Gardeners with beds, hedges and vegetable rows need a tripod lawn sprinkler that waters over the plants from one spot, around a full circle or any part of one. It stands on grass that is seldom level, stays outdoors all summer, and is carried and hung up by one person. Some owners draw from a well, so the water brings grit. They also want to lower it on windy days.

It is a middle-priced product, from a maker of garden watering goods in plastic and metal. His plastic moulds have neither unscrewing cores nor slanting slides.

The hose end is given. The spraying head must also fit the half-inch pipe stands that gardeners already own.

| Need | Target or limit |
|---|---|
| Yearly volume | 100,000 |
| Height at which water leaves, above lawn | at least 1,000 mm |
| Feet, outermost | within a 1,500 mm circle |
| Length folded for storage | at most 1,050 mm |
| Mass, empty | at most 2.2 kg |
| Supply in use | 3 to 5 bar |
| Pressure surge | 7.5 bar, no leak or damage |
| Water used at 3.5 bar | at most 22 L/min |
| Grit passed | 2 mm |
| Coverage | full circle, or a part circle set by hand |
| Standing at full height in soft lawn | does not tip at 5 bar |
| Hand leaning on the top | 40 N downward |
| Push along one leg, wet | 100 N without giving way |
| Force on any hand fastening | at most 50 N |
| Hose connection | male 3/4-11.5 NH |
| Head connection | male 1/2-14 NPSM |

# The design

**A light stand pushed over by its own jet**

I start with the nozzle, because it sets both the water used and the thrust. A 4 mm bore has 12.6 mm² of area. At 3.5 bar water leaves at 26.5 m/s at most, which is 20 L/min. A 4.5 mm bore could pass 25 L/min, over the limit, so I stay at 4 mm.

At 5 bar the thrust is at most 2 × 0.5 MPa × 12.6 mm² = 12.6 N. The jet points 22 degrees up and its line crosses the stand's axis 1.11 m above the lawn, so it overturns with about 13 N m. The feet sit at 644 mm radius, which puts the tipping edge 322 mm from the axis. There the 18 N of weight and the 4.7 N downward part of the thrust resist with only 7.4 N m.

Weight alone could do it at about 3.6 kg, but 2.2 kg is allowed. Stance alone would need feet on a 2.3 m circle, but 1.5 m is allowed. So the lawn must hold the stand down. The lifting foot stands 966 mm from the opposite edge and needs about 6 N. Each foot gets a tread and a 50 mm barbed spike, plus an eye for a tent peg. With the legs 30 degrees from upright, tread and spike are angled so that the tread lies level and the spike goes in straight.

**Legs that shorten**

A one-piece leg would fold to nearly 1,400 mm, so the legs telescope. Two sections would fold at least as short as three, with half the locks. But the single lock would then sit about 650 mm down the leg, and a brace from there to the centre would be over 300 mm long, or would need its own bracket. With three sections the upper lock falls 373 mm down and carries the brace's fork itself, so the brace is 180 mm between rivets. I accept three more locks for that.

The tubes are extruded 6063 aluminium with 1 mm walls, 27, 22 and 17 mm wide. They are six-sided because a round tube could twist and turn the spike out of plumb. Drawn out, they overlap by 150 mm. Acetal half shells fill the space between tubes, leave 0.25 mm of play a side and act as end stops.

With 40 N on top each foot carries about 19 N. That bends the middle tube at the upper lock with 8 N m, or some 20 MPa if I treat the section as a box. The cut corners raise this to some 30 MPa, but 6063-T6 yields only at about 170 MPa.

Sprung buttons in holes would be cheaper than clamps, but they give fixed steps, and sloping grass wants any length. I use a cam lever that goes 15 degrees past centre and presses a polyurethane pad on the inner tube. An acetal shoe between them takes the sliding. I estimate 280 N of pressure from 20 N on the lever. Gripping on two faces, that needs a friction of only 0.18 to hold 100 N.

The braces meet at a slider on the central tube, so the legs open together. They lie only 5 degrees off level. Under the 40 N push each pulls with about 34 N, yet together they lift the slider with only 9 N. At a friction of 0.15 on two faces that takes 30 N of pressure from the knob, and its M6 thread gives some 400 N by hand.

**Bringing the water up the middle**

A hose entering at the hub would drag on the stand more than a metre up. I hang a 22 mm aluminium riser from the hub instead, so the hose pulls at 488 mm and near the axis. The price is that the inlet limits how far the stand can be lowered.

The riser screws into the hub against a flat seal. At its foot a turned tail, sealed by an O-ring, carries a swivel nut for the hose. Hub and nut are glass-filled nylon. Their threads are tapped after moulding, and the hub's pivot holes drilled, because of the maker's moulds.

**Turning the jet**

Whirling arms are simplest but cannot water part of a circle. A geared turbine can, but a wheel at 2,000 rpm driving a head at one turn a minute needs 2,000:1, five or six gear stages, kept clear of grit. I choose an impact arm: the jet throws it aside, a spring brings it back, and its blow steps the head round. No moving part of this drive sits in the water passage.

The arm is zinc, die cast and powder-coated with its bores masked. It may swing 122 degrees before a buffer stops it. The body is brass, cast in a metal die with a sand core for the bent waterway. Stem, sleeve and nozzle are turned brass.

The stem turns in the sleeve, and water pressure lifts its flange against a rubber and a nylon washer. These seal and brake the head, and a light spring above keeps some drag at low pressure.

For part circles, two spring-wire collars grip the sleeve. A hanging wire lever meets a collar and turns the lower trip, and a small spring then snaps the upper trip across. Its hook catches the arm 23 degrees into its swing, and those blows drive the head back. The lever hangs 15 mm from the trip's shaft, so that the collar pushes across the trip and not at its shaft. Flipped up, it misses the collars and the head turns full circles.

A stainless flap can tip into the jet to shorten the throw, and a screw can break the jet up.

**Putting it together**

Seal and riser go into the hub first, then slider and knob, then the inlet spigot, which the slider could not pass. The tail follows with its O-ring and nut. Each leg is built complete, riveted to the hub and then to its brace. The head is built apart: nozzle, arm with its spring and pin, trips on their shaft, flap and diffuser screw, and last the stem with its sleeve and collars. It screws on by the half-inch thread. Rivets, lock screws, labels, seals, washers and the knob with its nut are bought.

**Against the brief**

- Water height: met, 1,121 mm.
- Lowering on windy days: missed; a stiff hose end lets the stand down by less than 230 mm (1,173 − 945), and the elbow that would free it is not worked out.
- Feet: met, 1,350 mm over the treads.
- Folded length: met, about 920 mm including spikes.
- Mass: met, 1.85 kg.
- Water used: met, 20 L/min at most.
- Grit: met; the nozzle's 4 mm is the narrowest passage. Wear at the stem's turning seal is to be tested.
- Both threads: met. Fit on owners' pipe stands: missed where the socket is tapered. The stem's 18 mm flange reaches 21 mm down, but a 1/2 NPT thread is 18.3 mm wide inside at its mouth and narrows 1 in 16, so the flange jams about 5 mm in. Flange, seal and washer must become narrower; straight sockets are to be tested.
- Supply range: to be tested at 3 bar. I estimate that the arm is thrown 55 to 80 degrees at 3.4 bar, well past the hook.
- Coverage: full circle met with the lever up. Reversal is to be tested; I estimate that it works up to a friction of 0.48 between lever and collar.
- Surge: to be tested for leaks. The riser's bored-out lower end sees only about 5 MPa (0.75 × 9.5 / 1.5); the nylon hub and swivel nut, with their threads tightened, have still to be worked out.
- Standing in lawn: to be tested. I estimate 20 N of hold per spike against the 6 N needed.
- Hand leaning on the top: to be tested. The tubes have ample reserve by the sum above, but I have not worked out the lock housings that pass the bending on.
- Leg push, and hand force on levers, knob, hose nut and collars: to be tested; the estimates above cover only the levers, with fresh pads, and the knob's grip. Pads relax when shut in summer heat, so the push is tested after that too.
- Volume: the processes suit 100,000 a year; cost is not yet worked out.
- Outdoors all summer: not shown; sun on the plastics and corrosion where stainless steel meets aluminium are to be tested.
- Carrying and hanging up: one person can carry 1.85 kg, but the model has no loop to hang it by; the hub needs one.

Some weak spots remain. On paving the stand can tip from about 2.5 to 3.5 bar unless it is weighted; shortening the legs does not help, because it draws the feet in as well. A falling head could hurt a child, so a printed label on the outer face of each leg says that the stand is for lawn only, with all three spikes trodden in. A label can go unread, so this risk stays open: a weight of at least 2 kg to hang on the stand (on paving the spikes raise the jet by 50 mm), which the model lacks, must be worked out before release. The legs shut to 776 mm overall height, but a long coupling and a stiff hose end hang 268 mm below the inlet, so the working minimum is about 945 mm plus the hose's bend. That is a modest help in wind. A bought hose elbow under the swivel nut must lead the hose off sideways; whether it fits the 90 mm left there with the legs shut, and lets the hose out between them, has to be worked out, and the hose will pull further from the axis. The model doesn't have this elbow yet. The trips' shaft hangs by its press fit alone, so its hole is drilled 3.4 mm and reamed to 3.5 mm, to grip the shaft's 3.6 mm knurl evenly. Whether it stays tight under the arm's blows is to be tested.

design.py (build123d, millimetres) builds the pieces and their assembly, and ends with product, the parts list, where each made piece names the folder of its shop programs. Its other words: bodies: what moves as one, the first standing still; joins: how the copies of a body hold; joints: a tree, each at 0 in the pose drawn; stops: copies that meet at the end of a range; loops: pins that close a linkage; springs: their two ends; cables: drawn only; order: each copy with the way it comes from, and how far; show: about six seconds of the product at work; bends: pressed aside as the other moves; digs: goes into the ground; in_place: wound, tied or threaded where it sits; carries: the load of its use; yearly: how many are made in a year; spec: the ratings, loads, sizes and flows of such a product. Part 1 of 2:

FILE: design.py
"""Tripod lawn sprinkler with a part-circle impact head."""
from math import asin, atan2, cos, degrees, hypot, radians, sin, tan

from build123d import *


DRAFT, FIT_DRAFT = 1, 0.5
UP = (Align.CENTER, Align.CENTER, Align.MIN)
DOWN = (Align.CENTER, Align.CENTER, Align.MAX)

# Legs; lengths run down the leg from its pivot
LEG_AZIMUTHS, SPREAD, PIVOT_R, LEG_L = (210, 330, 90), 30, 44, 1200
LEG_W, LEG_D, LEG_BACK, LEG_CROWN = 27, 23, 10, 30
TUBE_WALL, NEST = 1, 2.5  # wall, and step from one tube to the next
UPPER, MIDDLE, LOWER = 0, -NEST, -2 * NEST
TUBE_TOP, UPPER_END, MIDDLE_END, PIVOT_D = 8, 373, 753, 5
OVERLAP, LEG_PLAY, SOCKET_GAP = 150, 0.25, 0.25  # of the tubes drawn out; least play round a sliding tube; at a socket's mouth
SIDE_X, STOP_EDGE, PEG_AT, PEG_D, PEG_L, PEG_HOLE = 2, 5, 10, 3.8, 3.5, 4.2  # the stops' pegs, in the middle of the flat sides
FOOT_SOCKET, FOOT_TIP, FOOT_WALL, FOOT_PIN, DRAIN_D = 18, 18, 2.1, 3, 3  # wall, rivet and drain
TREAD_IN, TREAD_OUT, TREAD_W, TREAD_T, TREAD_EYE_AT, TREAD_EYE = 14, 31, 24, 3.5, 19, 7  # the eye takes a tent peg
SPIKE_L, SPIKE_W, SPIKE_T, BARBS, BARB_H = 50, 18, 3, 4, 3  # trodden into the lawn, it holds the foot down against the jet
LOWER_END = LEG_L - FOOT_TIP
TUBE_ENDS = {UPPER: (-TUBE_TOP, UPPER_END), MIDDLE: (UPPER_END - OVERLAP, MIDDLE_END), LOWER: (MIDDLE_END - OVERLAP, LOWER_END)}
PIVOT_Z = SPIKE_L + LEG_L * cos(radians(SPREAD))
LABEL_AT, LABEL_L, LABEL_W, LABEL_T = 120, 120, 16, 0.2  # on paving the jet can tip the stand

# Leg locks; z = 0 is the outer tube's end
SOCKET, GUIDE, LOCK_WALL, CHEEK_W, CAM_Z = 18, 24, 2.4, 20, -12
FIX_D, FIX_PITCH, FIX_L, FIX_HEAD, FIX_HEAD_H, FIX_PILOT, FIX_Z, FIX_SEAT = 2.9, 1.1, 6.5, 5.6, 2.4, 2.4, 4.5, 4.6  # a screw through the back into the tube
PAD, PAD_W, PAD_T, PAD_HOLE, PAD_SQUEEZE, WINDOW = 11.6, 9.5, 5, 4, 1.4, 12  # 90 Shore A; 0.5 of the squeeze takes up the play of tube and pin
SHOE_T, SHOE_PEG = 1.6, 2.5  # the cam slides on it, and it spreads the load over the pad
CAM_R, CAM_THROW, CAM_PAST, CAM_PIN, LEVER_L = 5, 1.3, 15, 3, 29
CAM_REACH = CAM_R + CAM_THROW * cos(radians(CAM_PAST))
CAM_OUT = PAD_T - PAD_SQUEEZE + SHOE_T + CAM_REACH  # from the inner tube to the pin
LEVER_REST = CAM_OUT - NEST - LOCK_WALL

# Braces and slider
BRACE_W, BRACE_H, BRACE_WALL, BRACE_END, BRACE_PIN = 14, 10, 1.2, 6, 4
EAR_GAP, EAR_T, EAR_R = BRACE_W + 0.4, 2.6, 6
FORK_IN, FORK_Z = 26, 11
SLIDER_Z, SLIDER_PIN_R, SLIDER_D, SLIDER_BELOW, SLIDER_ABOVE = PIVOT_Z - 343, 23.5, 29, 10, 34
KNOB_Z, BOSS_W, BOSS_R, NUT_R, NUT_AF, NUT_T = 22, 17, 25, 14.5, 10, 5.2
KNOB_D, KNOB_H, KNOB_HUB, KNOB_HUB_H, KNOB_INSERT, KNOB_BORE, KNOB_THREAD, KNOB_STUD = 32, 21, 12, 10, 7, 13, 6, 16
FORK_R = PIVOT_R + (UPPER_END - FORK_Z) * sin(radians(SPREAD)) - FORK_IN * cos(radians(SPREAD))
FORK_HEIGHT = PIVOT_Z - (UPPER_END - FORK_Z) * cos(radians(SPREAD)) - FORK_IN * sin(radians(SPREAD))
BRACE_L = hypot(FORK_R - SLIDER_PIN_R, FORK_HEIGHT - SLIDER_Z)
BRACE_RISE = degrees(atan2(FORK_HEIGHT - SLIDER_Z, FORK_R - SLIDER_PIN_R))

# Hub; z = 0 is the level of the leg pivots
HUB_TOP, HUB_RIM, HUB_LIP, HUB_TIP_Z, HUB_PAD_D, HUB_WALL, HUB_SCOOP, HUB_ARCH = 27, -11, 5, 12, 38, 2.6, 36, 70
HUB_GAP, HUB_HEEL, HUB_EDGE, HUB_BOSS_D, HUB_BOSS_TOP = LEG_W + 0.8, 5, 2, 58, 8
HUB_R = PIVOT_R + LEG_D / 2 + HUB_WALL
HUB_TUBE_D, HUB_TUBE_END, HUB_WEB, WATERWAY = 28, -28, 3, 13
HEAD_THREAD, HEAD_FEMALE, HEAD_PITCH, HEAD_CORE, HEAD_TAP = 20.9, 21, 25.4 / 14, 19.1, 17  # 1/2-14 NPSM, sealed by an O-ring
RING_D, RING_CORD, RING_SEAT = 21, 2, 1.55

# Riser and inlet
RISER_D, RISER_BORE, RISER_L = 22, 17, 530
RISER_PITCH, RISER_CORE, RISER_THREAD, PILOT_D, PILOT_L, UNTAPPED = 1.5, 20.5, 26, 19.8, 5, 4  # M22 x 1.5 into the hub
SEAL_D, SEAL_T, SEAL_SET = 20, 2, 1.6  # flat seals, free and squeezed
SPIGOT_D, SPIGOT_L, SPIGOT_SEAT, SPIGOT_WALL, SPIGOT_STEPS = 37, 36, 14, 2.2, (20, 30)
TAIL_FLANGE, TAIL_T, TAIL_NECK, TAIL_D, TAIL_LAND, TAIL_THREAD, TAIL_THREAD_L, TAIL_KEY = 24, 3, 20.6, 19, 7, 18, 13, 10  # M18 x 1 into the riser
GLAND_RING, GLAND_CORD, GLAND_D, GLAND_W = 16, 1.5, 16.6, 2  # the tail's O-ring and its groove
NUT_D, NUT_L, NUT_GRIP_D, NUT_GRIP_L, NUT_BAND, NUT_SEAT, NUT_WEB, NUT_FLOAT, NUT_LOBES, NUT_RIBS = 33, 44, 41, 20, 4, 16, 3, 0.6, 8, 16
HOSE_THREAD, HOSE_PITCH, HOSE_CORE, HOSE_TAP = 27.3, 25.4 / 11.5, 24.6, 12  # 3/4-11.5 NH female; the hose's male ends, 27 across, are drawn as large
WASHER_D, WASHER_BORE, WASHER_T, WASHER_SET = 25.4, 15.9, 3.2, 2.6  # hose washer
COUPLER_L, HOSE_NUT_L, HOSE_GRIP_L, HOSE_D = 84, 34, 150, 24
RISER_END = PIVOT_Z - SEAL_SET - RISER_L
TAIL_SHOULDER = TAIL_T + NUT_WEB + NUT_FLOAT
TAIL_END = RISER_END - TAIL_SHOULDER
NUT_END = TAIL_END + TAIL_T - NUT_SEAT
SPIGOT_TOP = NUT_END + NUT_L + 1 + SPIGOT_L

# Head bearing; z = 0 is the hub's top, +x is the way of the jet
HEAD_Z, JET_AZIMUTH = PIVOT_Z + HUB_TOP, 98
SLEEVE_END, SLEEVE_RELIEF, SLEEVE_NECK, SLEEVE_AF, SLEEVE_HEX, SEAT_D, SLEEVE_TOP = -15, 3.8, 18.4, 27, 6, 17, 19
SLEEVE_BORE, STEM_D, STEM_BORE, FLANGE_D, FLANGE_T, STEM_SLOT = 13, 12.9, 8, 18, 3.5, 2
STEM_THREAD, STEM_THREAD_L, FINE_PITCH, FINE_RELIEF = 12, 14, 1, 2
GLIDE_T, TOP_WASHER_D, BRAKE_WIRE = 1, 22, 1.2  # nylon washers and a 20 N spring brake the head
STEM_SEAL_D = 17  # squeezed, it spreads to 17.9 and stays clear of the hub's thread
FLANGE_Z = SLEEVE_END - GLIDE_T - SEAL_SET
COLLAR_WIRE, COLLAR_WRAP, COLLAR_PITCH, COLLAR_LEG, COLLAR_LOOP, COLLAR_CURL = 1.6, 640, 1.7, 22, 2.5, 190
COLLARS = ((9.3, 88), (15.3, -103))  # height, and direction of the ears
GROOVE_W, LAND_D = 4.8, 18  # the collars' grooves

# Body
BODY_END, BARREL_D, BARREL_TOP, POST_D, POST_TOP = 28.5, 18, 54, 9, 68
JET_Z, JET_ANGLE, SNOUT_D, SNOUT_L = 44, 22, 15, 25
WINDOW_R, BRIDGE_T, CROWN_D, CROWN_Z, BODY_TOP = 14, 6, 20, 100, 105
BUFFER_AT, BUFFER_D, BUFFER_OUT = (-17, 74), 6, 8  # ends the arm's swing
TRIP_X, TRIP_BOSS_D, TRIP_BOSS_Z, TRIP_BOSS_TOP = -30, 13, 66, 80
RIGGER_IN, RIGGER_OUT, RIGGER_W, RIGGER_ROOT, SCREW_AT, SCREW_BOSS, SCREW_FACE, FLAP_AT = 8.5, 14, 10, 17, 50, 8, 18, 62
PIN_D, PIN_L, PIN_HEAD, PIN_HEAD_H, PIN_PLAY, PIN_CORE, RUN_D, THRUST_T = 4, 43, 7.5, 2, 0.06, 3.4, 4.2, 0.8
TIP_D, TIP_L, TIP_GRIP = 3.5, 7, 0.1  # the pins' knurled tips pass the running bores untouched and grip in reamed holes
NOZZLE_THREAD, NOZZLE_L, NOZZLE_AF, NOZZLE_HEX, NOZZLE_INLET, JET_D = 10, 12, 12, 5, 7, 4
NOZZLE_CONE = (NOZZLE_INLET - JET_D) / 2 / tan(radians(59))
SCREW_D, SCREW_PITCH, SCREW_L, SCREW_HEAD, SCREW_HEAD_H, SCREW_OUT = 4, 0.7, 25, 7, 3, 25
FLAP_RISE, FLAP_FROM, FLAP_TO, FLAP_W, FLAP_TILT, FLAP_POSE = 10, 20, 38, 21, 20, -80  # parked; it turns the jet down by 12 to 20 degrees
FLAP_NECK, FLAP_ARCH, FLAP_STRAP = 8, 15, 6  # its side plate arches over the spoon's outlet
SHEET, SHEET_R, FLAP_CORNER = 1, 1, 4
FLAP_PIN, FLAP_SHANK, WAVE_D, WAVE_T, WAVE_GAP = 5, 4, 10, 0.5, 0.7  # the rivet's shoulder sets the wave washer's gap

# Impact arm; z = 0 is the underside of the spoon's roof, the bar lies along x
ARM_Z, ARM_REST, ARM_POSE, ARM_SWING = 78, 20.9, 70, 122.3
BAR_T, BAR_BELOW, ROOF_T, ARM_HUB_D, ARM_SEAT_D, ARM_HUB_TOP = 4.4, 8, 2, 8.6, 20, 21
KINK, SPOON_REACH, SPOON_R, SPOON_LIP, SPOON_WALL, SPOON_DEEP = 37, 72, 11, 3, 2.6, 19
VANE_X, VANE_L, VANE_T, VANE_ANGLE, VANE_DEEP = 39, 11, 2.2, 37, 22
WEIGHT_AT, WEIGHT_L, WEIGHT_T, WEIGHT_TOP, WEIGHT_RIM, PANEL_DEEP = 44, 23, 7, 13, 3.5, 1.4
LUG_AT, LUG_L, LUG_DEEP, LUG_HOOK = 20, 6, 16, 15  # the slant of its face draws the hook in
ARM_HUB_END = POST_TOP + THRUST_T - ARM_Z
COIL_WIRE, COIL_R, COIL_PITCH, COIL_TURNS, COIL_Z, COIL_BEND, COIL_LEG, COIL_HOLE = 1, 7.5, 2, 8.25, 82, 2, 3, 1.3
COIL_FOOT = Vector(COIL_R, COIL_BEND)
COIL_HEAD = Vector(COIL_R, -COIL_BEND).rotate(Axis.Z, -360 * COIL_TURNS)
COIL_AZIMUTH = 165

# Reversing toggle; the trips are drawn in mid swing, round their shaft
HOOK_Z, HOOK_T, HOOK_SWING, HOOK_EYE, HOOK_HUB_D, SPACER_D = 50, 4, 8, 17.5, 11, 8
HOOK_TIP, HOOK_HEEL, HOOK_WALL, HOOK_TOP, HOOK_SLOPE = (16.5, -19.5), (13.5, -33), 3.5, 18.5, 26
TRIP_Z, TRIP_H, TRIP_SWING, TRIP_EYE, TRIP_W, TRIP_BACK, TRIP_HOLE = 35, 10, 18, 9, 12, 8, 4.3  # past centre it has 10 degrees of the head's turn to spare
HINGE_X, HINGE_Z, HINGE_EAR, HINGE_HOLE, EYE_D = 15, -5, 7, 1.4, 1.2  # the lever hangs close to the sleeve, so that the collars push it across the trip
RIM_R, NOTCH_R, NOTCH_HALF, LEVER_UP = 8.2, 7, 9, 90  # notches in the ears hold the lever down or up
LEVER_WIRE, LEVER_DROP, LEVER_KNEE, LEVER_BEND, LEVER_STUB = 1.2, 22, 11.5, 2.5, 5.7
TOGGLE_WIRE, TOGGLE_R, TOGGLE_PITCH, TOGGLE_REACH, TOGGLE_BEND, TOGGLE_LEG = 0.6, 2.25, 0.7, 7, 1.2, 3
HOOK_HUB_TOP = TRIP_BOSS_Z - 0.3 - HOOK_Z
BARREL_ANGLE = degrees(asin(BARREL_D / 2 / -TRIP_X))


def polar(r, angle):
    return Vector(r, 0).rotate(Axis.Z, angle)


HOOK_POINT, TRIP_POINT = polar(HOOK_EYE, -HOOK_SWING), polar(TRIP_EYE, TRIP_SWING)
TOGGLE_SPAN = (HOOK_POINT - TRIP_POINT).length + EYE_D - TOGGLE_WIRE  # its tips bear outward in the eyes
TOGGLE_ARM = (TOGGLE_SPAN**2 / 4 + TOGGLE_REACH**2 - TOGGLE_R**2) ** 0.5
TOGGLE_WRAP = 900 - 2 * degrees(atan2(TOGGLE_SPAN / 2, TOGGLE_REACH) - atan2(TOGGLE_R, TOGGLE_ARM))
JET = Pos(0, 0, JET_Z) * Rot(0, -JET_ANGLE, 0)  # x along the jet


def drafted(sketch, depth, angle=DRAFT, both=False):
    """The sketch extruded, with walls that lean in by the angle as they leave it."""
    solids = []
    for face in sketch.faces():
        for reach in (depth, -depth) if both else (depth,):
            pull = Plane(face.center(), z_dir=face.normal_at() * reach)
            prism = Solid.extrude(face, pull.z_dir * abs(reach))
            solids.append(prism.draft([wall for wall in prism.faces() if abs(wall.normal_at().dot(pull.z_dir)) < 0.01], pull, angle))
    return solids


def leg_section(grow, corner=2):
    """The six-sided leg section with its crowned outer face, grown from the upper tube's outside."""
    w, d, back = LEG_W / 2 + grow, LEG_D / 2 + grow, LEG_BACK / 2 + grow * tan(radians(22.5))
    crown = LEG_CROWN + grow
    shoulder = d - crown + (crown**2 - w**2) ** 0.5
    with BuildSketch() as outline:
        with BuildLine():
            Polyline((shoulder, w), (w - back - d, w), (-d, back), (-d, -back), (w - back - d, -w), (shoulder, -w))
            ThreePointArc((shoulder, -w), (d, 0), (shoulder, w))
        make_face()
        fillet(outline.vertices(), corner)
    return outline.sketch


def fork(reach):
    """Two ears for a brace, from x = 0 to a rivet at x = reach."""
    with BuildPart() as ears:
        with BuildSketch(mode=Mode.PRIVATE) as plan:
            with Locations([(reach, side * (EAR_GAP + EAR_T) / 2) for side in (1, -1)]):
                Rectangle(2 * reach, EAR_T)
        add(drafted(plan.sketch, EAR_R + 1, FIT_DRAFT, both=True))
        with BuildSketch(Plane.XZ):
            SlotCenterToCenter(2 * reach, 2 * EAR_R)
        extrude(amount=EAR_GAP, both=True, mode=Mode.INTERSECT)
    return ears.part


def bore(plane, d, depth, taper=0):
    """A round hole or core pin that starts on the plane and runs along its normal."""
    return plane * turned((0, 0), (d, 0), (d - 2 * depth * tan(radians(taper)), depth), (0, depth))


def below(z):
    return Plane((0, 0, z), x_dir=(1, 0, 0), z_dir=(0, 0, -1))


def turned(*outline):
    """A solid of revolution about z from (diameter, z) corners."""
    with BuildPart() as solid:
        with BuildSketch(Plane.XZ):
            Polygon(*[(d / 2, z) for d, z in outline], align=None)
        revolve(axis=Axis.Z)
    return solid.part


def waisted(d, low, high, draft):
    """A through hole that two core pins form; they meet half way, at diameter d."""
    mouth = d + (high - low) * tan(radians(draft))
    return turned((0, low), (mouth, low), (d, (low + high) / 2), (mouth, high), (0, high))


def wire(path, d):
    with BuildPart() as solid:
        with BuildSketch(Plane(path @ 0, z_dir=path % 0)):
            Circle(d / 2)
        sweep(path=path)
    return solid.part


def make_ring(outer, inner, height):
    with BuildPart() as ring:
        Cylinder(outer / 2, height, align=UP)
        Hole(inner / 2)
    return ring.part


# ---- Stand ----
def hub_plan(grow):
    with BuildSketch() as plan:
        with PolarLocations(HUB_R, 3):
            Rectangle(2 * HUB_R, HUB_GAP + 2 * grow)
        fillet([v for v in plan.vertices() if hypot(v.X, v.Y) < HUB_R], HUB_SCOOP - grow)
    return plan.sketch


def hub_solid(inset):
    """The three-armed dome; inset by the wall it is the room inside, with a mouth for each leg."""
    with BuildPart() as dome:
        with BuildSketch(Plane.XZ):
            with BuildLine():
                roof = RadiusArc((HUB_PAD_D / 2 - 1, HUB_TOP - 1 - inset), (HUB_R - inset - 0.1, HUB_TIP_Z - inset * 0.6), HUB_ARCH)
                tip = [(HUB_R - inset + 0.1, HUB_LIP), (2 * HUB_R, HUB_LIP), (2 * HUB_R, HUB_RIM)] if inset else [(HUB_R + 0.2, HUB_RIM + HUB_HEEL), (HUB_R - HUB_HEEL, HUB_RIM)]
                Polyline(roof @ 1, *tip, (0, HUB_RIM), (0, HUB_TOP - 1 - inset), roof @ 0)
            make_face()
        revolve(axis=Axis.Z)
        add(drafted(Pos(0, 0, HUB_RIM) * hub_plan(0.3 + HUB_WALL - inset), HUB_TOP - HUB_RIM), mode=Mode.INTERSECT)
        if not inset:
            rim = [edge for edge in dome.edges() if HUB_LIP < edge.bounding_box().min.Z < HUB_TOP - 2]
            fillet([edge for edge in rim if edge.bounding_box().size.Y > 0.1], HUB_EDGE)
        d, top = HUB_BOSS_D - 2 * inset, HUB_BOSS_TOP - inset * 0.4  # a round boss stands out between the arms
        add(turned((0, HUB_RIM), (d, HUB_RIM), (d - 0.8, top), (d - 14, top + 7), (0, top + 7)))
    return dome.part


def make_hub(machined=True):
    with BuildPart() as hub:
        add(hub_solid(0))
        add(hub_solid(HUB_WALL), mode=Mode.SUBTRACT)
        add(turned((0, HUB_TOP - 2), (HUB_PAD_D, HUB_TOP - 2), (HUB_PAD_D - 2, HUB_TOP), (0, HUB_TOP)))
        add(bore(below(HUB_TOP - 1), HUB_TUBE_D, HUB_TOP - 1 - HUB_TUBE_END, FIT_DRAFT))
        add(bore(below(HUB_TOP), RING_D + 2 * RING_CORD + 0.6, RING_SEAT), mode=Mode.SUBTRACT)
        add(bore(below(HUB_TOP), HEAD_CORE + 0.2, HUB_TOP - HUB_WEB, FIT_DRAFT), mode=Mode.SUBTRACT)
        add(bore(Plane.XY.offset(HUB_TUBE_END), RISER_CORE + 0.2, -HUB_TUBE_END, FIT_DRAFT), mode=Mode.SUBTRACT)
        if machined:  # tapped and drilled, as the shop's moulds have neither unscrewing cores nor slanting slides
            with PolarLocations(PIVOT_R, 3):
                Cylinder(PIVOT_D / 2 + 0.05, 2 * LEG_W, rotation=(90, 0, 0), mode=Mode.SUBTRACT)
            Hole(WATERWAY / 2)
            add(bore(below(HUB_TOP), HEAD_FEMALE, HEAD_TAP), mode=Mode.SUBTRACT)
            add(bore(Plane.XY.offset(HUB_TUBE_END), RISER_D, -HUB_TUBE_END - UNTAPPED), mode=Mode.SUBTRACT)
    return hub.part


def cross_holes(grow):
    """(x, z, diameter) of the holes for the rivets and the stop's pegs; the tube hangs from z = 0."""
    top, end = TUBE_ENDS[grow]
    pegs = [(SIDE_X, z, PEG_HOLE) for z in (-PEG_AT, PEG_AT - OVERLAP)]
    return {UPPER: [(0, top, PIVOT_D + 0.2)], MIDDLE: pegs, LOWER: [*pegs, (SIDE_X, top - end + FOOT_SOCKET / 2, FOOT_PIN + 0.2)]}[grow]


def fixing(grow, end=0):
    """The seat of a lock's screw, looking in, for a tube that ends at z = end."""
    return Plane((-LEG_D / 2 - grow - FIX_SEAT, 0, end + FIX_Z), z_dir=(1, 0, 0))


def make_tube(grow):
    top, end = TUBE_ENDS[grow]
    with BuildPart() as tube:
        with BuildSketch():
            add(leg_section(grow))
            add(leg_section(grow - TUBE_WALL, 1), mode=Mode.SUBTRACT)
        extrude(amount=top - end)
        for x, z, d in cross_holes(grow):
            with Locations((x, 0, z)):
                Cylinder(d / 2, 2 * LEG_W, rotation=(90, 0, 0), mode=Mode.SUBTRACT)
        if grow != LOWER:
            add(bore(fixing(grow, top - end), FIX_PILOT, FIX_L), mode=Mode.SUBTRACT)
    return tube.part


def make_label():
    """Hangs from z = 0, curved to the crowned outer face of an upper tube."""
    with BuildPart() as label:
        with BuildSketch():
            add(leg_section(UPPER + LABEL_T))
            add(leg_section(UPPER), mode=Mode.SUBTRACT)
            with Locations((LEG_D / 2, 0)):
                Rectangle(LEG_D, LABEL_W, mode=Mode.INTERSECT)
        extrude(amount=-LABEL_L)
    return label.part


def make_stop(grow):
    """One of two half shells pegged to an inner tube's top: they guide it, and meet the lock when it is drawn out."""
    with BuildPart() as shell:
        with BuildSketch():
            add(leg_section(grow + NEST - TUBE_WALL - LEG_PLAY, 2.5))
            add(leg_section(grow), mode=Mode.SUBTRACT)
        extrude(amount=OVERLAP, both=True)
        with BuildSketch(Plane.XZ.offset(-STOP_EDGE), mode=Mode.PRIVATE) as edge:
            Rectangle(LEG_W, OVERLAP)
        add(drafted(edge.sketch, -LEG_W / 2, FIT_DRAFT), mode=Mode.INTERSECT)
        for z in (PEG_AT - OVERLAP / 2, OVERLAP / 2 - PEG_AT):
            add(bore(Plane((SIDE_X, LEG_W / 2 + grow + 0.3, z), z_dir=(0, -1, 0)), PEG_D, PEG_L + 0.3, DRAFT))
    return shell.part


def cam_x(grow):
    return LEG_D / 2 + grow - NEST + CAM_OUT


def guide_bore(grow):
    return drafted(Pos(0, 0, -GUIDE) * leg_section(grow - NEST + LEG_PLAY + 0.2), GUIDE, FIT_DRAFT)

def make_lock(grow):
    """The housing screwed on the tube of that size, whose end bears on its ribs; the upper one carries the brace."""
    front = LEG_D / 2 + grow
    with BuildPart() as guide:  # the room round the inner tube, between two seat ribs, two side ribs and the pad's frame
        add(drafted(Pos(0, 0, -GUIDE) * leg_section(grow + 0.1), GUIDE, FIT_DRAFT))
        with BuildSketch(mode=Mode.PRIVATE) as ribs:
            with Locations((front, 0)):
                Rectangle(8, WINDOW + 4)
            with Locations([(SIDE_X, side * (LEG_W / 2 + grow)) for side in (1, -1)]):
                Rectangle(2.2, 7)
            with PolarLocations(front, 2, 130, 200):
                Rectangle(8, 2.4)
        add(drafted(ribs.sketch, -GUIDE, FIT_DRAFT), mode=Mode.SUBTRACT)
        add(guide_bore(grow))
    with BuildPart() as cheeks:
        with BuildSketch(Plane.YZ.offset(front - 1), mode=Mode.PRIVATE) as webs:
            with Locations([(side * (WINDOW + CHEEK_W) / 4, CAM_Z + 2) for side in (1, -1)]):
                Rectangle((CHEEK_W - WINDOW) / 2, GUIDE + 3)
        add(drafted(webs.sketch, CAM_OUT + CAM_R, FIT_DRAFT))
        with BuildSketch(Plane.XZ) as side_view:
            Polygon((front - 1, 1 - GUIDE), (cam_x(grow) + CAM_R, CAM_Z - 4), (cam_x(grow) + CAM_R, CAM_Z + 4), (front - 1, 3), align=None)
            fillet(side_view.vertices().group_by(Axis.X)[-1], 4)
        extrude(amount=CHEEK_W, both=True, mode=Mode.INTERSECT)
    with BuildPart() as lock:
        outside = Pos(0, 0, FORK_Z) * leg_section(grow + LOCK_WALL + 0.2, 4)
        add(drafted(outside, SOCKET - FORK_Z))
        add(drafted(outside, -GUIDE - FORK_Z, FIT_DRAFT))
        add(cheeks.part)
        with BuildSketch(Plane.XY.offset(FORK_Z), mode=Mode.PRIVATE) as seat:  # for the screw
            with Locations((-front - FIX_SEAT / 2, 0)):
                Rectangle(FIX_SEAT + 0.1, FIX_HEAD + 1.4)
        add(drafted(seat.sketch, 0.5 - FORK_Z, FIT_DRAFT))
        add(bore(fixing(grow).offset(-1), FIX_PILOT, FIX_L), mode=Mode.SUBTRACT)
        if grow == UPPER:
            add(Pos(0, 0, FORK_Z) * Rot(0, 0, 180) * fork(FORK_IN))
        add(drafted(Pos(0, 0, SOCKET) * leg_section(grow + SOCKET_GAP), -SOCKET, FIT_DRAFT), mode=Mode.SUBTRACT)
        add(guide.part, mode=Mode.SUBTRACT)
        with BuildSketch(Plane.YZ.offset(front + LOCK_WALL + 1), mode=Mode.PRIVATE) as window:
            with Locations((0, CAM_Z)):
                Rectangle(WINDOW, WINDOW)
        add(drafted(window.sketch, -LOCK_WALL - NEST - 2.5, FIT_DRAFT), mode=Mode.SUBTRACT)
        with Locations((cam_x(grow), 0, CAM_Z)):
            Cylinder(CAM_PIN / 2 + 0.05, CHEEK_W + 1, rotation=(90, 0, 0), mode=Mode.SUBTRACT)
        if grow == UPPER:
            with Locations((-FORK_IN, 0, FORK_Z)):
                Cylinder(BRACE_PIN / 2 + 0.05, 2 * EAR_GAP, rotation=(90, 0, 0), mode=Mode.SUBTRACT)
    return lock.part


def make_lever():
    """Shut, it points up the leg, with its cam just past centre."""
    heel = 0.2 - LEVER_REST
    with BuildPart() as lever:
        with BuildSketch(Plane.XZ, mode=Mode.PRIVATE) as cam:
            with Locations(polar(CAM_THROW, 180 + CAM_PAST)):
                Circle(CAM_R)
            Polygon((0, 0), (CAM_R - CAM_THROW - 0.1, 0), (0.5, 17), (-2.5, 17), (-1, 6), align=None)
        add(drafted(cam.sketch, PAD / 2, FIT_DRAFT, both=True))
        with BuildSketch(Plane.XZ, mode=Mode.PRIVATE) as paddle:
            Polygon((-2.8, 16), (0.8, 16), (heel + 4, 24), (heel + 5.2, LEVER_L), (heel + 2.8, LEVER_L), (heel, 24), (heel, 22), align=None)
            fillet(paddle.vertices(), 0.8)
        add(drafted(paddle.sketch, CHEEK_W / 2, FIT_DRAFT, both=True))
        Cylinder(CAM_PIN / 2 + 0.1, WINDOW, rotation=(90, 0, 0), mode=Mode.SUBTRACT)
    return lever.part


def make_pad():
    """Narrower than its window, and holed, so that it has room to bulge."""
    with BuildPart() as pad:
        with BuildSketch(Plane.YZ.offset(PAD_T), mode=Mode.PRIVATE) as face:
            RectangleRounded(PAD_W, PAD, 1)
        add(drafted(face.sketch, -PAD_T - 1))
        with Locations((-MIDDLE - LEG_CROWN, 0, 0)):
            Cylinder(LEG_CROWN + MIDDLE, 2 * PAD, rotation=(0, 0, 180), mode=Mode.SUBTRACT)
        add(bore(Plane.YZ.offset(-1), PAD_HOLE, PAD_T + 1), mode=Mode.SUBTRACT)
    return pad.part


def make_shoe():
    """The cam bears on x = 0."""
    with BuildPart() as shoe:
        with BuildSketch(Plane.YZ, mode=Mode.PRIVATE) as face:
            RectangleRounded(PAD, PAD, 1)
        add(drafted(face.sketch, -SHOE_T, 5))
        add(bore(Plane((-SHOE_T, 0, 0), z_dir=(-1, 0, 0)), PAD_HOLE + 0.3, SHOE_PEG, 2 * DRAFT))
    return shoe.part


LAWN = Pos(0, 0, -FOOT_TIP) * Rot(0, SPREAD, 0)  # level, seen from the foot


def foot_room():
    """The socket, and the hollow under it down to the tread."""
    with BuildPart() as room:
        add(drafted(leg_section(LOWER - 0.8, 1), -1.5 * FOOT_TIP, FIT_DRAFT))
        split(bisect_by=Plane(LAWN).offset(TREAD_T))
        add(drafted(Pos(0, 0, FOOT_SOCKET) * leg_section(LOWER + SOCKET_GAP), -FOOT_SOCKET, FIT_DRAFT))
    return room.part


def make_foot():
    """With the legs spread its tread lies level and its spike points straight down."""
    with BuildPart() as tread:
        with BuildSketch(Plane.XZ, mode=Mode.PRIVATE) as plate:
            Rectangle(4 * TREAD_OUT, TREAD_T, align=(Align.CENTER, Align.MIN))
        add(drafted(plate.sketch, TREAD_W, FIT_DRAFT, both=True))
        with BuildSketch():
            with Locations(((TREAD_OUT - TREAD_IN) / 2, 0)):
                SlotOverall(TREAD_IN + TREAD_OUT, TREAD_W)
        extrude(amount=TREAD_T, mode=Mode.INTERSECT)
    with BuildPart() as spike:
        with BuildSketch(Plane.XZ, mode=Mode.PRIVATE) as rib:
            Rectangle(SPIKE_T - 0.4, 2 * SPIKE_L)
        add(drafted(rib.sketch, SPIKE_W / 2, both=True))
        with BuildSketch(Plane.YZ):
            Polygon((SPIKE_W / 2 - 1, 1), (1 - SPIKE_W / 2, 1), (0, -SPIKE_L), align=None)
        extrude(amount=SPIKE_T, both=True, mode=Mode.INTERSECT)
        with BuildSketch(Plane.XZ):
            waist, step = SPIKE_W / 2 - BARB_H, SPIKE_L / (BARBS + 1)
            edge = [(SPIKE_W / 2, 1), *[(x - k / 2, -k * step) for k in range(1, BARBS + 1) for x in (waist, SPIKE_W / 2)], (1, -SPIKE_L)]
            Polygon(*[(-x, z) for x, z in edge], *reversed(edge), align=None)
        extrude(amount=SPIKE_T / 2, both=True)
    with BuildPart() as foot:
        extrude(Pos(0, 0, FOOT_SOCKET) * leg_section(LOWER + FOOT_WALL, 3.5), -FOOT_SOCKET - 2 * FOOT_TIP)
        split(bisect_by=Plane(LAWN).offset(TREAD_T / 2))
        add([LAWN * tread.part, LAWN * spike.part])
        add(foot_room(), mode=Mode.SUBTRACT)
        add(bore(Plane((TREAD_EYE_AT, 0, 0), z_dir=(0, 0, -1)), TREAD_EYE, 2 * FOOT_TIP), mode=Mode.SUBTRACT)
        for x, z, d in ((SIDE_X, FOOT_SOCKET / 2, FOOT_PIN + 0.1), (0, 2 * TREAD_T - FOOT_TIP, DRAIN_D)):
            with Locations((x, 0, z)):
                Cylinder(d / 2, TREAD_W, rotation=(90, 0, 0), mode=Mode.SUBTRACT)
    return foot.part


def brace_section():
    with BuildSketch() as channel:
        Rectangle(BRACE_W, BRACE_H)
        with Locations((0, -BRACE_WALL)):
            Rectangle(BRACE_W - 2 * BRACE_WALL, BRACE_H, mode=Mode.SUBTRACT)
        fillet(channel.vertices(), 0.5)
    return channel.sketch


def make_brace():
    with BuildPart() as brace:
        extrude(Plane.YZ.offset(-BRACE_END) * brace_section(), BRACE_L + 2 * BRACE_END)
        with Locations((0, 0, 0), (BRACE_L, 0, 0)):
            Cylinder(BRACE_PIN / 2 + 0.1, 2 * BRACE_W, rotation=(90, 0, 0), mode=Mode.SUBTRACT)
    return brace.part


def make_slider(machined=True):
    """z = 0 is the level of its rivets; the knob's boss points to -x."""
    with BuildPart() as slider:
        with BuildSketch(mode=Mode.PRIVATE) as plan:
            Circle(SLIDER_D / 2)
            with Locations((-BOSS_R / 2, 0)):
                RectangleRounded(BOSS_R, BOSS_W, 3)
            fillet(plan.vertices().filter_by_position(Axis.X, -SLIDER_D / 2, 0), 1.5)
        add(drafted(plan.sketch, SLIDER_ABOVE, FIT_DRAFT))
        add(drafted(plan.sketch, -SLIDER_BELOW, FIT_DRAFT))
        with PolarLocations(0, 3):
            add(fork(SLIDER_PIN_R))
        add(waisted(RISER_D + 0.3, -SLIDER_BELOW, SLIDER_ABOVE, FIT_DRAFT), mode=Mode.SUBTRACT)
        floor = KNOB_Z - 6
        for z, deep in ((SLIDER_ABOVE, floor - SLIDER_ABOVE), (-SLIDER_BELOW, floor + SLIDER_BELOW - 2.5)):  # the nut's pocket, cored from below too
            with BuildSketch(Plane.XY.offset(z), mode=Mode.PRIVATE) as pocket:
                with Locations((-NUT_R - NUT_T / 2, 0)):
                    Rectangle(NUT_T + 0.4, NUT_AF + 0.5)
            add(drafted(pocket.sketch, deep, FIT_DRAFT), mode=Mode.SUBTRACT)
        if machined:  # drilled like the hub
            add(bore(Plane((0, 0, KNOB_Z), z_dir=(-1, 0, 0)), KNOB_THREAD + 0.4, BOSS_R), mode=Mode.SUBTRACT)
            with PolarLocations(SLIDER_PIN_R, 3):
                Cylinder(BRACE_PIN / 2 + 0.05, 1.5 * EAR_GAP, rotation=(90, 0, 0), mode=Mode.SUBTRACT)
    return slider.part


def fine_thread(d, z, length):
    """Corners of a relief and a thread that rise from a shoulder at z."""
    neck = d - 1.4 * FINE_PITCH
    return [(neck, z), (neck, z + FINE_RELIEF), (d, z + FINE_RELIEF), (d, z + length - 0.7), (neck, z + length)]


RISER_MOUTH = [(TAIL_D + 0.6, -RISER_L), (TAIL_D, 0.8 - RISER_L), (TAIL_D, TAIL_LAND + 0.5 - RISER_L)]
RISER_TAPPED = TAIL_LAND + TAIL_THREAD_L + 2 - RISER_L
GLAND_Z = TAIL_SHOULDER + TAIL_LAND / 2
TAIL_OUTSIDE = [(TAIL_FLANGE, TAIL_T), (TAIL_NECK, TAIL_T), (TAIL_NECK, TAIL_SHOULDER), (TAIL_D - 0.1, TAIL_SHOULDER), (TAIL_D - 0.1, TAIL_SHOULDER + TAIL_LAND)]
TAIL_SCREW = fine_thread(TAIL_THREAD, TAIL_SHOULDER + TAIL_LAND, TAIL_THREAD_L)
TAIL_L, TAIL_BORE = TAIL_SCREW[-1][1], TAIL_KEY + 0.2


def make_riser():
    with BuildPart() as riser:
        add(turned((RISER_BORE, 0), (PILOT_D, 0), (PILOT_D, -PILOT_L), (RISER_D, -PILOT_L - 1.1), (RISER_D, -RISER_L), *RISER_MOUTH, (RISER_BORE, RISER_MOUTH[-1][1])))
        add(bore(below(RISER_TAPPED), TAIL_THREAD, RISER_L), mode=Mode.SUBTRACT)
    return riser.part


def make_spigot():
    """Hangs from z = 0: a sleeve on the riser, inside a skirt that widens in two steps. It stops the slider, and is dry."""
    with BuildPart() as spigot:
        first, second = SPIGOT_STEPS
        skirt = [(SPIGOT_D - 1.4, -first), (SPIGOT_D + 0.4, -first - 2), (SPIGOT_D + 0.6, -second), (SPIGOT_D + 1.8, -second - 1.5), (SPIGOT_D + 2, -SPIGOT_L)]
        sleeve = RISER_D + 2 * SPIGOT_WALL
        add(turned((RISER_D + 0.4, 0), (SPIGOT_D - 4, 0), (SPIGOT_D - 1.8, -1.2), *skirt, *[(d - 2 * SPIGOT_WALL, z) for d, z in reversed(skirt)],
                   (SPIGOT_D - 1.8 - 2 * SPIGOT_WALL, -SPIGOT_WALL), (sleeve + 0.3, -SPIGOT_WALL), (sleeve, -SPIGOT_SEAT), (RISER_D + 0.1, -SPIGOT_SEAT)))
    return spigot.part


def make_tail():
    """Screwed into the riser up to its shoulder with a hexagon key; its flange holds the swivel nut and seats the hose washer."""
    with BuildPart() as tail:
        add(turned((TAIL_BORE, 0), (TAIL_FLANGE, 0), *TAIL_OUTSIDE, *TAIL_SCREW, (TAIL_BORE, TAIL_L)))
        add(Pos(0, 0, GLAND_Z - GLAND_W / 2) * make_ring(TAIL_FLANGE, GLAND_D, GLAND_W), mode=Mode.SUBTRACT)
        with BuildSketch():
            RegularPolygon(TAIL_KEY / 2 + 0.05, 6, major_radius=False)
        extrude(amount=TAIL_L, mode=Mode.SUBTRACT)
    return tail.part


def make_swivel_nut(machined=True):
    """Lobes below and fine ribs above a smooth band."""
    with BuildPart() as nut:
        band = Plane.XY.offset(NUT_GRIP_L)
        for count, across, width, length in ((NUT_LOBES, NUT_GRIP_D, 5, -NUT_GRIP_L), (NUT_RIBS, SPIGOT_D, 2.4, NUT_L - NUT_GRIP_L)):
            with BuildSketch(band, mode=Mode.PRIVATE) as ribs:
                with PolarLocations((across + NUT_D) / 4 - 1, count):
                    RectangleRounded((across - NUT_D) / 2 + 2, width, 1)
            add(drafted(ribs.sketch, length, FIT_DRAFT))
        add(bore(band, NUT_D, NUT_L - NUT_GRIP_L, FIT_DRAFT))
        add(bore(below(NUT_GRIP_L), NUT_D + 0.6, NUT_GRIP_L, DRAFT))
        add(band * turned((0, 0), (NUT_GRIP_D + 0.2, 0), (NUT_GRIP_D, NUT_BAND / 2), (SPIGOT_D + 0.2, NUT_BAND), (0, NUT_BAND)))
        add(bore(Plane.XY, HOSE_CORE + 0.15, NUT_SEAT, FIT_DRAFT), mode=Mode.SUBTRACT)
        add(bore(below(NUT_L), NUT_D - 4.6, NUT_L - NUT_SEAT - NUT_WEB, DRAFT), mode=Mode.SUBTRACT)
        add(bore(Plane.XY.offset(NUT_SEAT), TAIL_NECK + 0.5, NUT_WEB, DRAFT), mode=Mode.SUBTRACT)
        if machined:  # tapped like the hub
            add(bore(Plane.XY, HOSE_THREAD, HOSE_TAP), mode=Mode.SUBTRACT)
    return nut.part


# ---- Head ----
SLEEVE_LOW = [(HEAD_THREAD - 3, SLEEVE_END), (HEAD_THREAD, SLEEVE_END + 1.5), (HEAD_THREAD, -SLEEVE_RELIEF), (SLEEVE_NECK, -SLEEVE_RELIEF), (SLEEVE_NECK, 0)]
SLEEVE_CORNERS = SLEEVE_AF + 5
SLEEVE_HIGH = [(SLEEVE_CORNERS, SLEEVE_HEX - 1.5), (SLEEVE_AF - 1, SLEEVE_HEX), (LAND_D, SLEEVE_HEX), (LAND_D, SLEEVE_TOP - 0.5), (LAND_D - 1, SLEEVE_TOP)]


def make_sleeve():
    with BuildPart() as sleeve:
        add(turned((SLEEVE_BORE, SLEEVE_END), *SLEEVE_LOW, (SLEEVE_CORNERS, 0), *SLEEVE_HIGH, (SLEEVE_BORE, SLEEVE_TOP)))
        with Locations([(0, 0, z - GROOVE_W / 2) for z, _ in COLLARS]):
            add(make_ring(SLEEVE_AF, SEAT_D, GROOVE_W), mode=Mode.SUBTRACT)
        with BuildSketch():
            RegularPolygon(SLEEVE_AF / 2, 6, major_radius=False)
        extrude(amount=SLEEVE_TOP, both=True, mode=Mode.INTERSECT)
    return sleeve.part


def make_stem():
    foot = FLANGE_Z - FLANGE_T
    with BuildPart() as stem:
        add(turned((STEM_BORE, foot), (FLANGE_D, foot), (FLANGE_D, FLANGE_Z), (STEM_D, FLANGE_Z), (STEM_D, BODY_END),
                   *fine_thread(STEM_THREAD, BODY_END, STEM_THREAD_L), (STEM_BORE, BODY_END + STEM_THREAD_L)))
        with Locations((0, 0, foot)):
            Box(2 * FLANGE_D, STEM_SLOT, FLANGE_T, mode=Mode.SUBTRACT)
    return stem.part


def make_nozzle():
    """The water runs toward -z; z = 0 is the shoulder."""
    with BuildPart() as nozzle:
        add(turned((JET_D, -NOZZLE_HEX), (NOZZLE_AF - 1, -NOZZLE_HEX), (NOZZLE_AF + 2, 1.5 - NOZZLE_HEX), (NOZZLE_AF + 2, 0),
                   *fine_thread(NOZZLE_THREAD, 0, NOZZLE_L), (NOZZLE_INLET, NOZZLE_L), (NOZZLE_INLET, FINE_RELIEF + 2), (JET_D, FINE_RELIEF + 2 - NOZZLE_CONE)))
        with BuildSketch():
            RegularPolygon(NOZZLE_AF / 2, 6, major_radius=False)
        extrude(amount=NOZZLE_L, both=True, mode=Mode.INTERSECT)
    return nozzle.part


SNOUT = Plane(JET * Pos(SNOUT_L, 0, 0) * Rot(0, -90, 0))  # on the nozzle's seat, looking in
BODY_EYE = COIL_HEAD.rotate(Axis.Z, COIL_AZIMUTH)
ARM_EYE = COIL_FOOT.rotate(Axis.Z, COIL_AZIMUTH - ARM_REST - ARM_POSE)
PIN_DEEP, SHAFT_DEEP = PIN_L + 1, TRIP_Z - THRUST_T + PIN_L - TRIP_BOSS_Z - 0.1  # the trip's shaft bottoms in the drill's point, which sets the trips' end float
SHAFT_SEAT, SHAFT_GUIDE = Plane((TRIP_X, 0, TRIP_BOSS_Z)), SHAFT_DEEP - TIP_L + 0.5
TAPPED = ((Plane.XY.offset(BODY_END), STEM_THREAD, STEM_THREAD_L + 2, STEM_THREAD_L + 4), (SNOUT, NOZZLE_THREAD, NOZZLE_L + 2, SNOUT_L))  # face, thread, its depth, the drill's


def waterway(beyond):
    """The cored elbow, and so much of its core beyond each mouth."""
    barrel = bore(Plane.XY.offset(BODY_END - beyond), STEM_THREAD - FINE_PITCH - 2, BARREL_TOP - 3 - BODY_END + beyond)
    return barrel + bore(SNOUT.offset(-beyond), NOZZLE_THREAD - FINE_PITCH - 2, SNOUT_L + beyond)

def make_body(machined=True):
    with BuildPart() as rigger:  # carries diffuser screw and flap beside the jet
        with BuildSketch(Plane.XZ.offset(RIGGER_IN), mode=Mode.PRIVATE) as plate:
            SlotCenterPoint(((RIGGER_ROOT + FLAP_AT) / 2, 0), (FLAP_AT, 0), RIGGER_W)
        add(drafted(plate.sketch, RIGGER_OUT - RIGGER_IN, 2 * DRAFT))
        with BuildSketch(Plane.XZ, mode=Mode.PRIVATE) as link:
            SlotCenterPoint((SNOUT_L, 0), (RIGGER_ROOT, 0), RIGGER_W + 0.6)
        add(drafted(link.sketch, RIGGER_IN, 2 * DRAFT))
        add(bore(Plane((SCREW_AT, -RIGGER_OUT, 0), z_dir=(0, -1, 0)), SCREW_BOSS, SCREW_FACE - RIGGER_OUT, 2 * DRAFT))
        with Locations((SNOUT_L, 0, 0)):
            Box(FLAP_AT, 2 * RIGGER_IN, 2 * RIGGER_W, align=(Align.MIN, Align.CENTER, Align.CENTER), mode=Mode.SUBTRACT)
    with BuildPart() as body:
        add(turned((0, BODY_END), (BARREL_D, BODY_END), (BARREL_D, BARREL_TOP - 2), (POST_D, BARREL_TOP + 1), (POST_D, POST_TOP), (0, POST_TOP)))
        add(bore(SNOUT, SNOUT_D, SNOUT_L))
        with BuildSketch(Plane.XZ, mode=Mode.PRIVATE) as bridge:
            knee, shoulder = CROWN_Z - 3, WINDOW_R + 3.5
            Polygon((WINDOW_R, BARREL_TOP), (WINDOW_R + 5.5, BARREL_TOP + 2), (WINDOW_R + 5.5, ARM_Z), (shoulder, CROWN_Z + 1), (6, BODY_TOP - 1),
                    (6, CROWN_Z + 1), (WINDOW_R, knee), align=None)
            Polygon((-3, BARREL_TOP - 1), (-3, BARREL_TOP + 6), (-WINDOW_R, POST_TOP), (-WINDOW_R, knee), (-6, CROWN_Z + 1), (-6, BODY_TOP - 1), (-shoulder, CROWN_Z + 1),
                    (-WINDOW_R - 6, ARM_Z), (TRIP_X + 4, ARM_Z - 1), (TRIP_X + 4, TRIP_BOSS_Z + 1), (TRIP_X + 7, TRIP_BOSS_Z + 0.5), (-9, BARREL_TOP + 1.5), (-7, BARREL_TOP - 2), align=None)
        add(drafted(bridge.sketch, BRIDGE_T / 2, 2 * DRAFT, both=True))
        add(turned((0, CROWN_Z), (CROWN_D, CROWN_Z + 0.6), (CROWN_D, CROWN_Z + 2.8), (CROWN_D - 6, BODY_TOP - 0.8), (PIN_HEAD + 0.5, BODY_TOP), (0, BODY_TOP)))
        add(Pos(TRIP_X, 0, 0) * turned((0, TRIP_BOSS_Z), (TRIP_BOSS_D, TRIP_BOSS_Z + 0.3), (TRIP_BOSS_D, TRIP_BOSS_TOP - 0.3), (0, TRIP_BOSS_TOP)))
        add(bore(Plane((BUFFER_AT[0], 0, BUFFER_AT[1]), z_dir=(0, 1, 0)), BUFFER_D, BUFFER_OUT, 2 * DRAFT))
        add(JET * rigger.part)
        add(waterway(0), mode=Mode.SUBTRACT)
        if machined:
            for plane, d, tapped, drilled in TAPPED:
                add(bore(plane, d, tapped), mode=Mode.SUBTRACT)
                add(bore(plane, d - FINE_PITCH, drilled), mode=Mode.SUBTRACT)
            add(bore(below(BODY_TOP), PIN_D, BODY_TOP - CROWN_Z + 1), mode=Mode.SUBTRACT)
            add(bore(below(BODY_TOP), TIP_D, PIN_DEEP), mode=Mode.SUBTRACT)
            add(SHAFT_SEAT * turned((0, 0), (PIN_D, 0), (PIN_D, SHAFT_GUIDE), (TIP_D, SHAFT_GUIDE + 0.15), (TIP_D, SHAFT_DEEP), (0, SHAFT_DEEP + 0.3 * TIP_D)), mode=Mode.SUBTRACT)
            add(Pos(BODY_EYE) * bore(below(BODY_TOP), COIL_HOLE, BODY_TOP - CROWN_Z), mode=Mode.SUBTRACT)
            for at, d in ((SCREW_AT, SCREW_D), (FLAP_AT, FLAP_SHANK + 0.1)):
                add(JET * bore(Plane((at, 0, 0), z_dir=(0, -1, 0)), d, SCREW_FACE), mode=Mode.SUBTRACT)
    return body.part


def make_arm(machined=True):
    side = KINK * sin(radians(ARM_REST))
    start = KINK * cos(radians(ARM_REST))
    with BuildSketch() as spoon:
        with BuildLine():
            FilletPolyline((start - 1, side), (SPOON_REACH, side), (SPOON_REACH, -SPOON_LIP), radius=SPOON_R)
            offset(amount=SPOON_WALL / 2)
        make_face()
    with BuildSketch() as vane:
        with Locations((VANE_X, 0)):
            SlotOverall(VANE_L, VANE_T, rotation=VANE_ANGLE)
    with BuildSketch() as roof:
        edge = SPOON_WALL / 2 + 0.4
        near, far = -SPOON_LIP - edge, SPOON_REACH + edge
        Polygon((start - 12, side - 4), (start - 2, near), (VANE_X, near), (VANE_X + 9, 3), (far - 10, 3), (far - 4, near), (far, near), (far, side + edge), (start, side + edge), align=None)
        fillet(roof.vertices().group_by(Axis.X)[-1].sort_by(Axis.Y)[-1], SPOON_R + edge)
    to_jet = Rot(0, 0, -ARM_REST)
    with BuildPart() as arm:
        with BuildSketch(mode=Mode.PRIVATE) as bar:
            Rectangle(2 * KINK, BAR_T)
        add(drafted(bar.sketch, ROOF_T))
        add(drafted(bar.sketch, -SPOON_DEEP))
        with BuildSketch(Plane.XZ):  # leaves a ramp down to the spoon
            Polygon((-2 * KINK, -BAR_BELOW), (KINK - 14, -BAR_BELOW), (KINK - 1, -SPOON_DEEP - 1), (-2 * KINK, -SPOON_DEEP - 1), align=None)
        extrude(amount=BAR_T, both=True, mode=Mode.SUBTRACT)
        with BuildSketch(mode=Mode.PRIVATE) as lug:  # the hook catches it
            inner, outer, face = LUG_L / 2 - LUG_AT, -LUG_L / 2 - LUG_AT, -BAR_T / 2 - 0.3
            Polygon((inner, face), (inner, 1.5), (outer, 1.5), (outer, face - LUG_L * tan(radians(LUG_HOOK))), align=None)
        add(drafted(lug.sketch, -LUG_DEEP))
        add(drafted(to_jet * roof.sketch, ROOF_T))
        add(drafted(to_jet * spoon.sketch, -SPOON_DEEP))
        add(drafted(to_jet * vane.sketch, -VANE_DEEP))
        with BuildSketch(mode=Mode.PRIVATE) as weight:
            with Locations((-WEIGHT_AT, 0)):
                RectangleRounded(WEIGHT_L, WEIGHT_T, 1.5)
        add(drafted(weight.sketch, WEIGHT_TOP))
        add(drafted(weight.sketch, -BAR_BELOW))
        for way in (1, -1):
            with BuildSketch(Plane((-WEIGHT_AT, way * WEIGHT_T / 2, (WEIGHT_TOP - BAR_BELOW) / 2), x_dir=(1, 0, 0), z_dir=(0, -way, 0)), mode=Mode.PRIVATE) as panel:
                RectangleRounded(WEIGHT_L - 2 * WEIGHT_RIM, WEIGHT_TOP + BAR_BELOW - 2 * WEIGHT_RIM, 1.5)
            add(drafted(panel.sketch, PANEL_DEEP, 10), mode=Mode.SUBTRACT)
        add(bore(Plane.XY, ARM_SEAT_D, ROOF_T, DRAFT))
        add(bore(below(0), ARM_SEAT_D, 1.5, DRAFT))
        add(bore(Plane.XY, ARM_HUB_D, ARM_HUB_TOP, DRAFT))
        add(bore(below(0), ARM_HUB_D, -ARM_HUB_END, DRAFT))
        add(waisted(PIN_CORE - 0.4, ARM_HUB_END, ARM_HUB_TOP, 1.5), mode=Mode.SUBTRACT)
        if machined:
            Hole(RUN_D / 2)
            with Locations(ARM_EYE):
                Hole(COIL_HOLE / 2)
    return arm.part


HOOK_UNDERSIDE = [(HOOK_SLOPE, 0), (HOOK_SLOPE + 15, 15), (HOOK_SLOPE + 15, -15), (HOOK_SLOPE, -15)]  # (-y, z)


def make_hook(machined=True):
    """The upper trip: its fork stops on the barrel, its upright catches the arm's lug."""
    edge = BARREL_ANGLE + HOOK_SWING
    root, tip, back = polar(22, edge), polar(31, edge), polar(30, edge + 8)
    with BuildPart() as hook:
        with BuildSketch(mode=Mode.PRIVATE) as plate:
            Polygon((0, -4), (HOOK_TIP[0] - 4, 1 - HOOK_SLOPE), (HOOK_TIP[0] + 3, 1 - HOOK_SLOPE), (back.X, -back.Y), (tip.X, -tip.Y), (root.X, -root.Y), root, tip, back, (14, 9), (0, 4), align=None)
            fillet(plate.vertices(), 1)
        add(drafted(plate.sketch, HOOK_T, 2 * DRAFT))
        with BuildSketch(mode=Mode.PRIVATE) as upright:
            SlotCenterPoint((Vector(HOOK_TIP) + Vector(HOOK_HEEL)) / 2, HOOK_TIP, HOOK_WALL)
        add(drafted(upright.sketch, HOOK_TOP))
        with BuildSketch(Plane.YZ):
            Polygon(*[(-y, z) for y, z in HOOK_UNDERSIDE], align=None)
        extrude(amount=-TRIP_X, mode=Mode.SUBTRACT)
        top, end = HOOK_HUB_TOP, TRIP_Z + TRIP_H + 0.3 - HOOK_Z
        add(bore(Plane.XY, HOOK_HUB_D, top, DRAFT))
        add(bore(below(0), SPACER_D, -end, 2 * DRAFT))
        add(waisted(PIN_CORE - 0.2, end, top, 1.5), mode=Mode.SUBTRACT)
        if machined:
            Hole(RUN_D / 2)
            with Locations((HOOK_EYE, 0)):
                Hole(EYE_D / 2)
    return hook.part


def trip_fork():
    """One half of the lower trip's fork, which stops on the barrel."""
    edge = BARREL_ANGLE + TRIP_SWING
    return [(-3, TRIP_W / 2), *[(p.X, p.Y) for p in (polar(31, edge + 8), polar(31, edge), polar(20, edge))]]


def trip_ear():
    """(x, z) round an ear from its root's rear end: a rim about the hinge, with two notches."""
    up, down = ([(RIM_R, angle - NOTCH_HALF), (NOTCH_R, angle), (RIM_R, angle + NOTCH_HALF)] for angle in (270 - LEVER_UP, 270))
    rim = [polar(r, angle) + Vector(HINGE_X, HINGE_Z) for r, angle in (*up, (RIM_R, 270 - LEVER_UP / 2), *down)]
    rear, front = HINGE_X - HINGE_EAR / 2, HINGE_X + HINGE_EAR / 2
    return [(rear, -SHEET_R), (rear, -SHEET_R - 1), *[(p.X, p.Y) for p in rim], (front, HINGE_Z - NOTCH_R), (front, -SHEET_R)]


def make_trip():
    """The lower trip: a base with two ears for the lever, folded back to a fork with the second bearing hole."""
    inside, outside = TRIP_W / 2 + SHEET_R, SHEET_R + SHEET
    with BuildPart() as trip:
        front = HINGE_X + HINGE_EAR / 2
        with BuildSketch(Plane.XZ):
            with BuildLine():
                FilletPolyline((front, 0), (-TRIP_BACK, 0), (-TRIP_BACK, TRIP_H), (0, TRIP_H), radius=outside)
                offset(amount=SHEET, side=Side.RIGHT, closed=False, mode=Mode.ADD)
                Line((front, 0), (front, SHEET))
                Line((0, TRIP_H), (0, TRIP_H - SHEET))
            make_face()
        extrude(amount=TRIP_W / 2, both=True)
        with BuildSketch(Plane.XY.offset(TRIP_H - SHEET)) as plate:
            Polygon(*[(x, -y) for x, y in trip_fork()], *reversed(trip_fork()), align=None)
            fillet(plate.vertices().filter_by(lambda v: v.X > 0), SHEET_R)
        extrude(amount=SHEET)
        with BuildSketch(Plane.YZ.offset(HINGE_X)) as ears:
            with Locations((0, SHEET)):
                Rectangle(2 * (inside + SHEET), outside + 0.5, align=(Align.CENTER, Align.MAX))
            fillet(ears.vertices().group_by(Axis.Y)[-1], outside)
            with Locations((0, -RIM_R)):
                RectangleRounded(2 * inside, 2 * RIM_R, SHEET_R, mode=Mode.SUBTRACT)
        extrude(amount=HINGE_EAR / 2, both=True)
        with BuildSketch(Plane.XZ.offset(inside), Plane.XZ.offset(-inside - SHEET)):
            Polygon(*trip_ear(), align=None)
        extrude(amount=SHEET)
        Hole(TRIP_HOLE / 2)
        add(bore(Plane((TRIP_EYE, 0, TRIP_H - SHEET)), EYE_D, SHEET), mode=Mode.SUBTRACT)
        with Locations((HINGE_X, 0, HINGE_Z)):
            Cylinder(HINGE_HOLE / 2, 2 * TRIP_W, rotation=(90, 0, 0), mode=Mode.SUBTRACT)
    return trip.part


FLAP_FOLD = FLAP_RISE + SHEET + SHEET_R  # where the side plate's flat ends


def flap_leg():
    """The flap's side plate from the bend's rear end round to its front end; the ends of a gap stop it on the screw's boss."""
    clear = degrees(asin(SCREW_BOSS / 2 / (FLAP_AT - SCREW_AT)))
    upper, lower, top = 180 - clear + FLAP_POSE, 180 + clear + FLAP_TILT, FLAP_ARCH + FLAP_STRAP
    gap = [polar(13, lower + 14), polar(13, lower), *[polar(6, lower + (upper - lower) * k / 3) for k in range(4)], polar(13, upper)]
    return [(FLAP_FROM, FLAP_ARCH), (FLAP_NECK, FLAP_ARCH), (FLAP_NECK, -2), (3, -6), *[(p.X, p.Y) for p in gap], (3, top), (FLAP_FROM + 3, top), (FLAP_TO, FLAP_ARCH)]
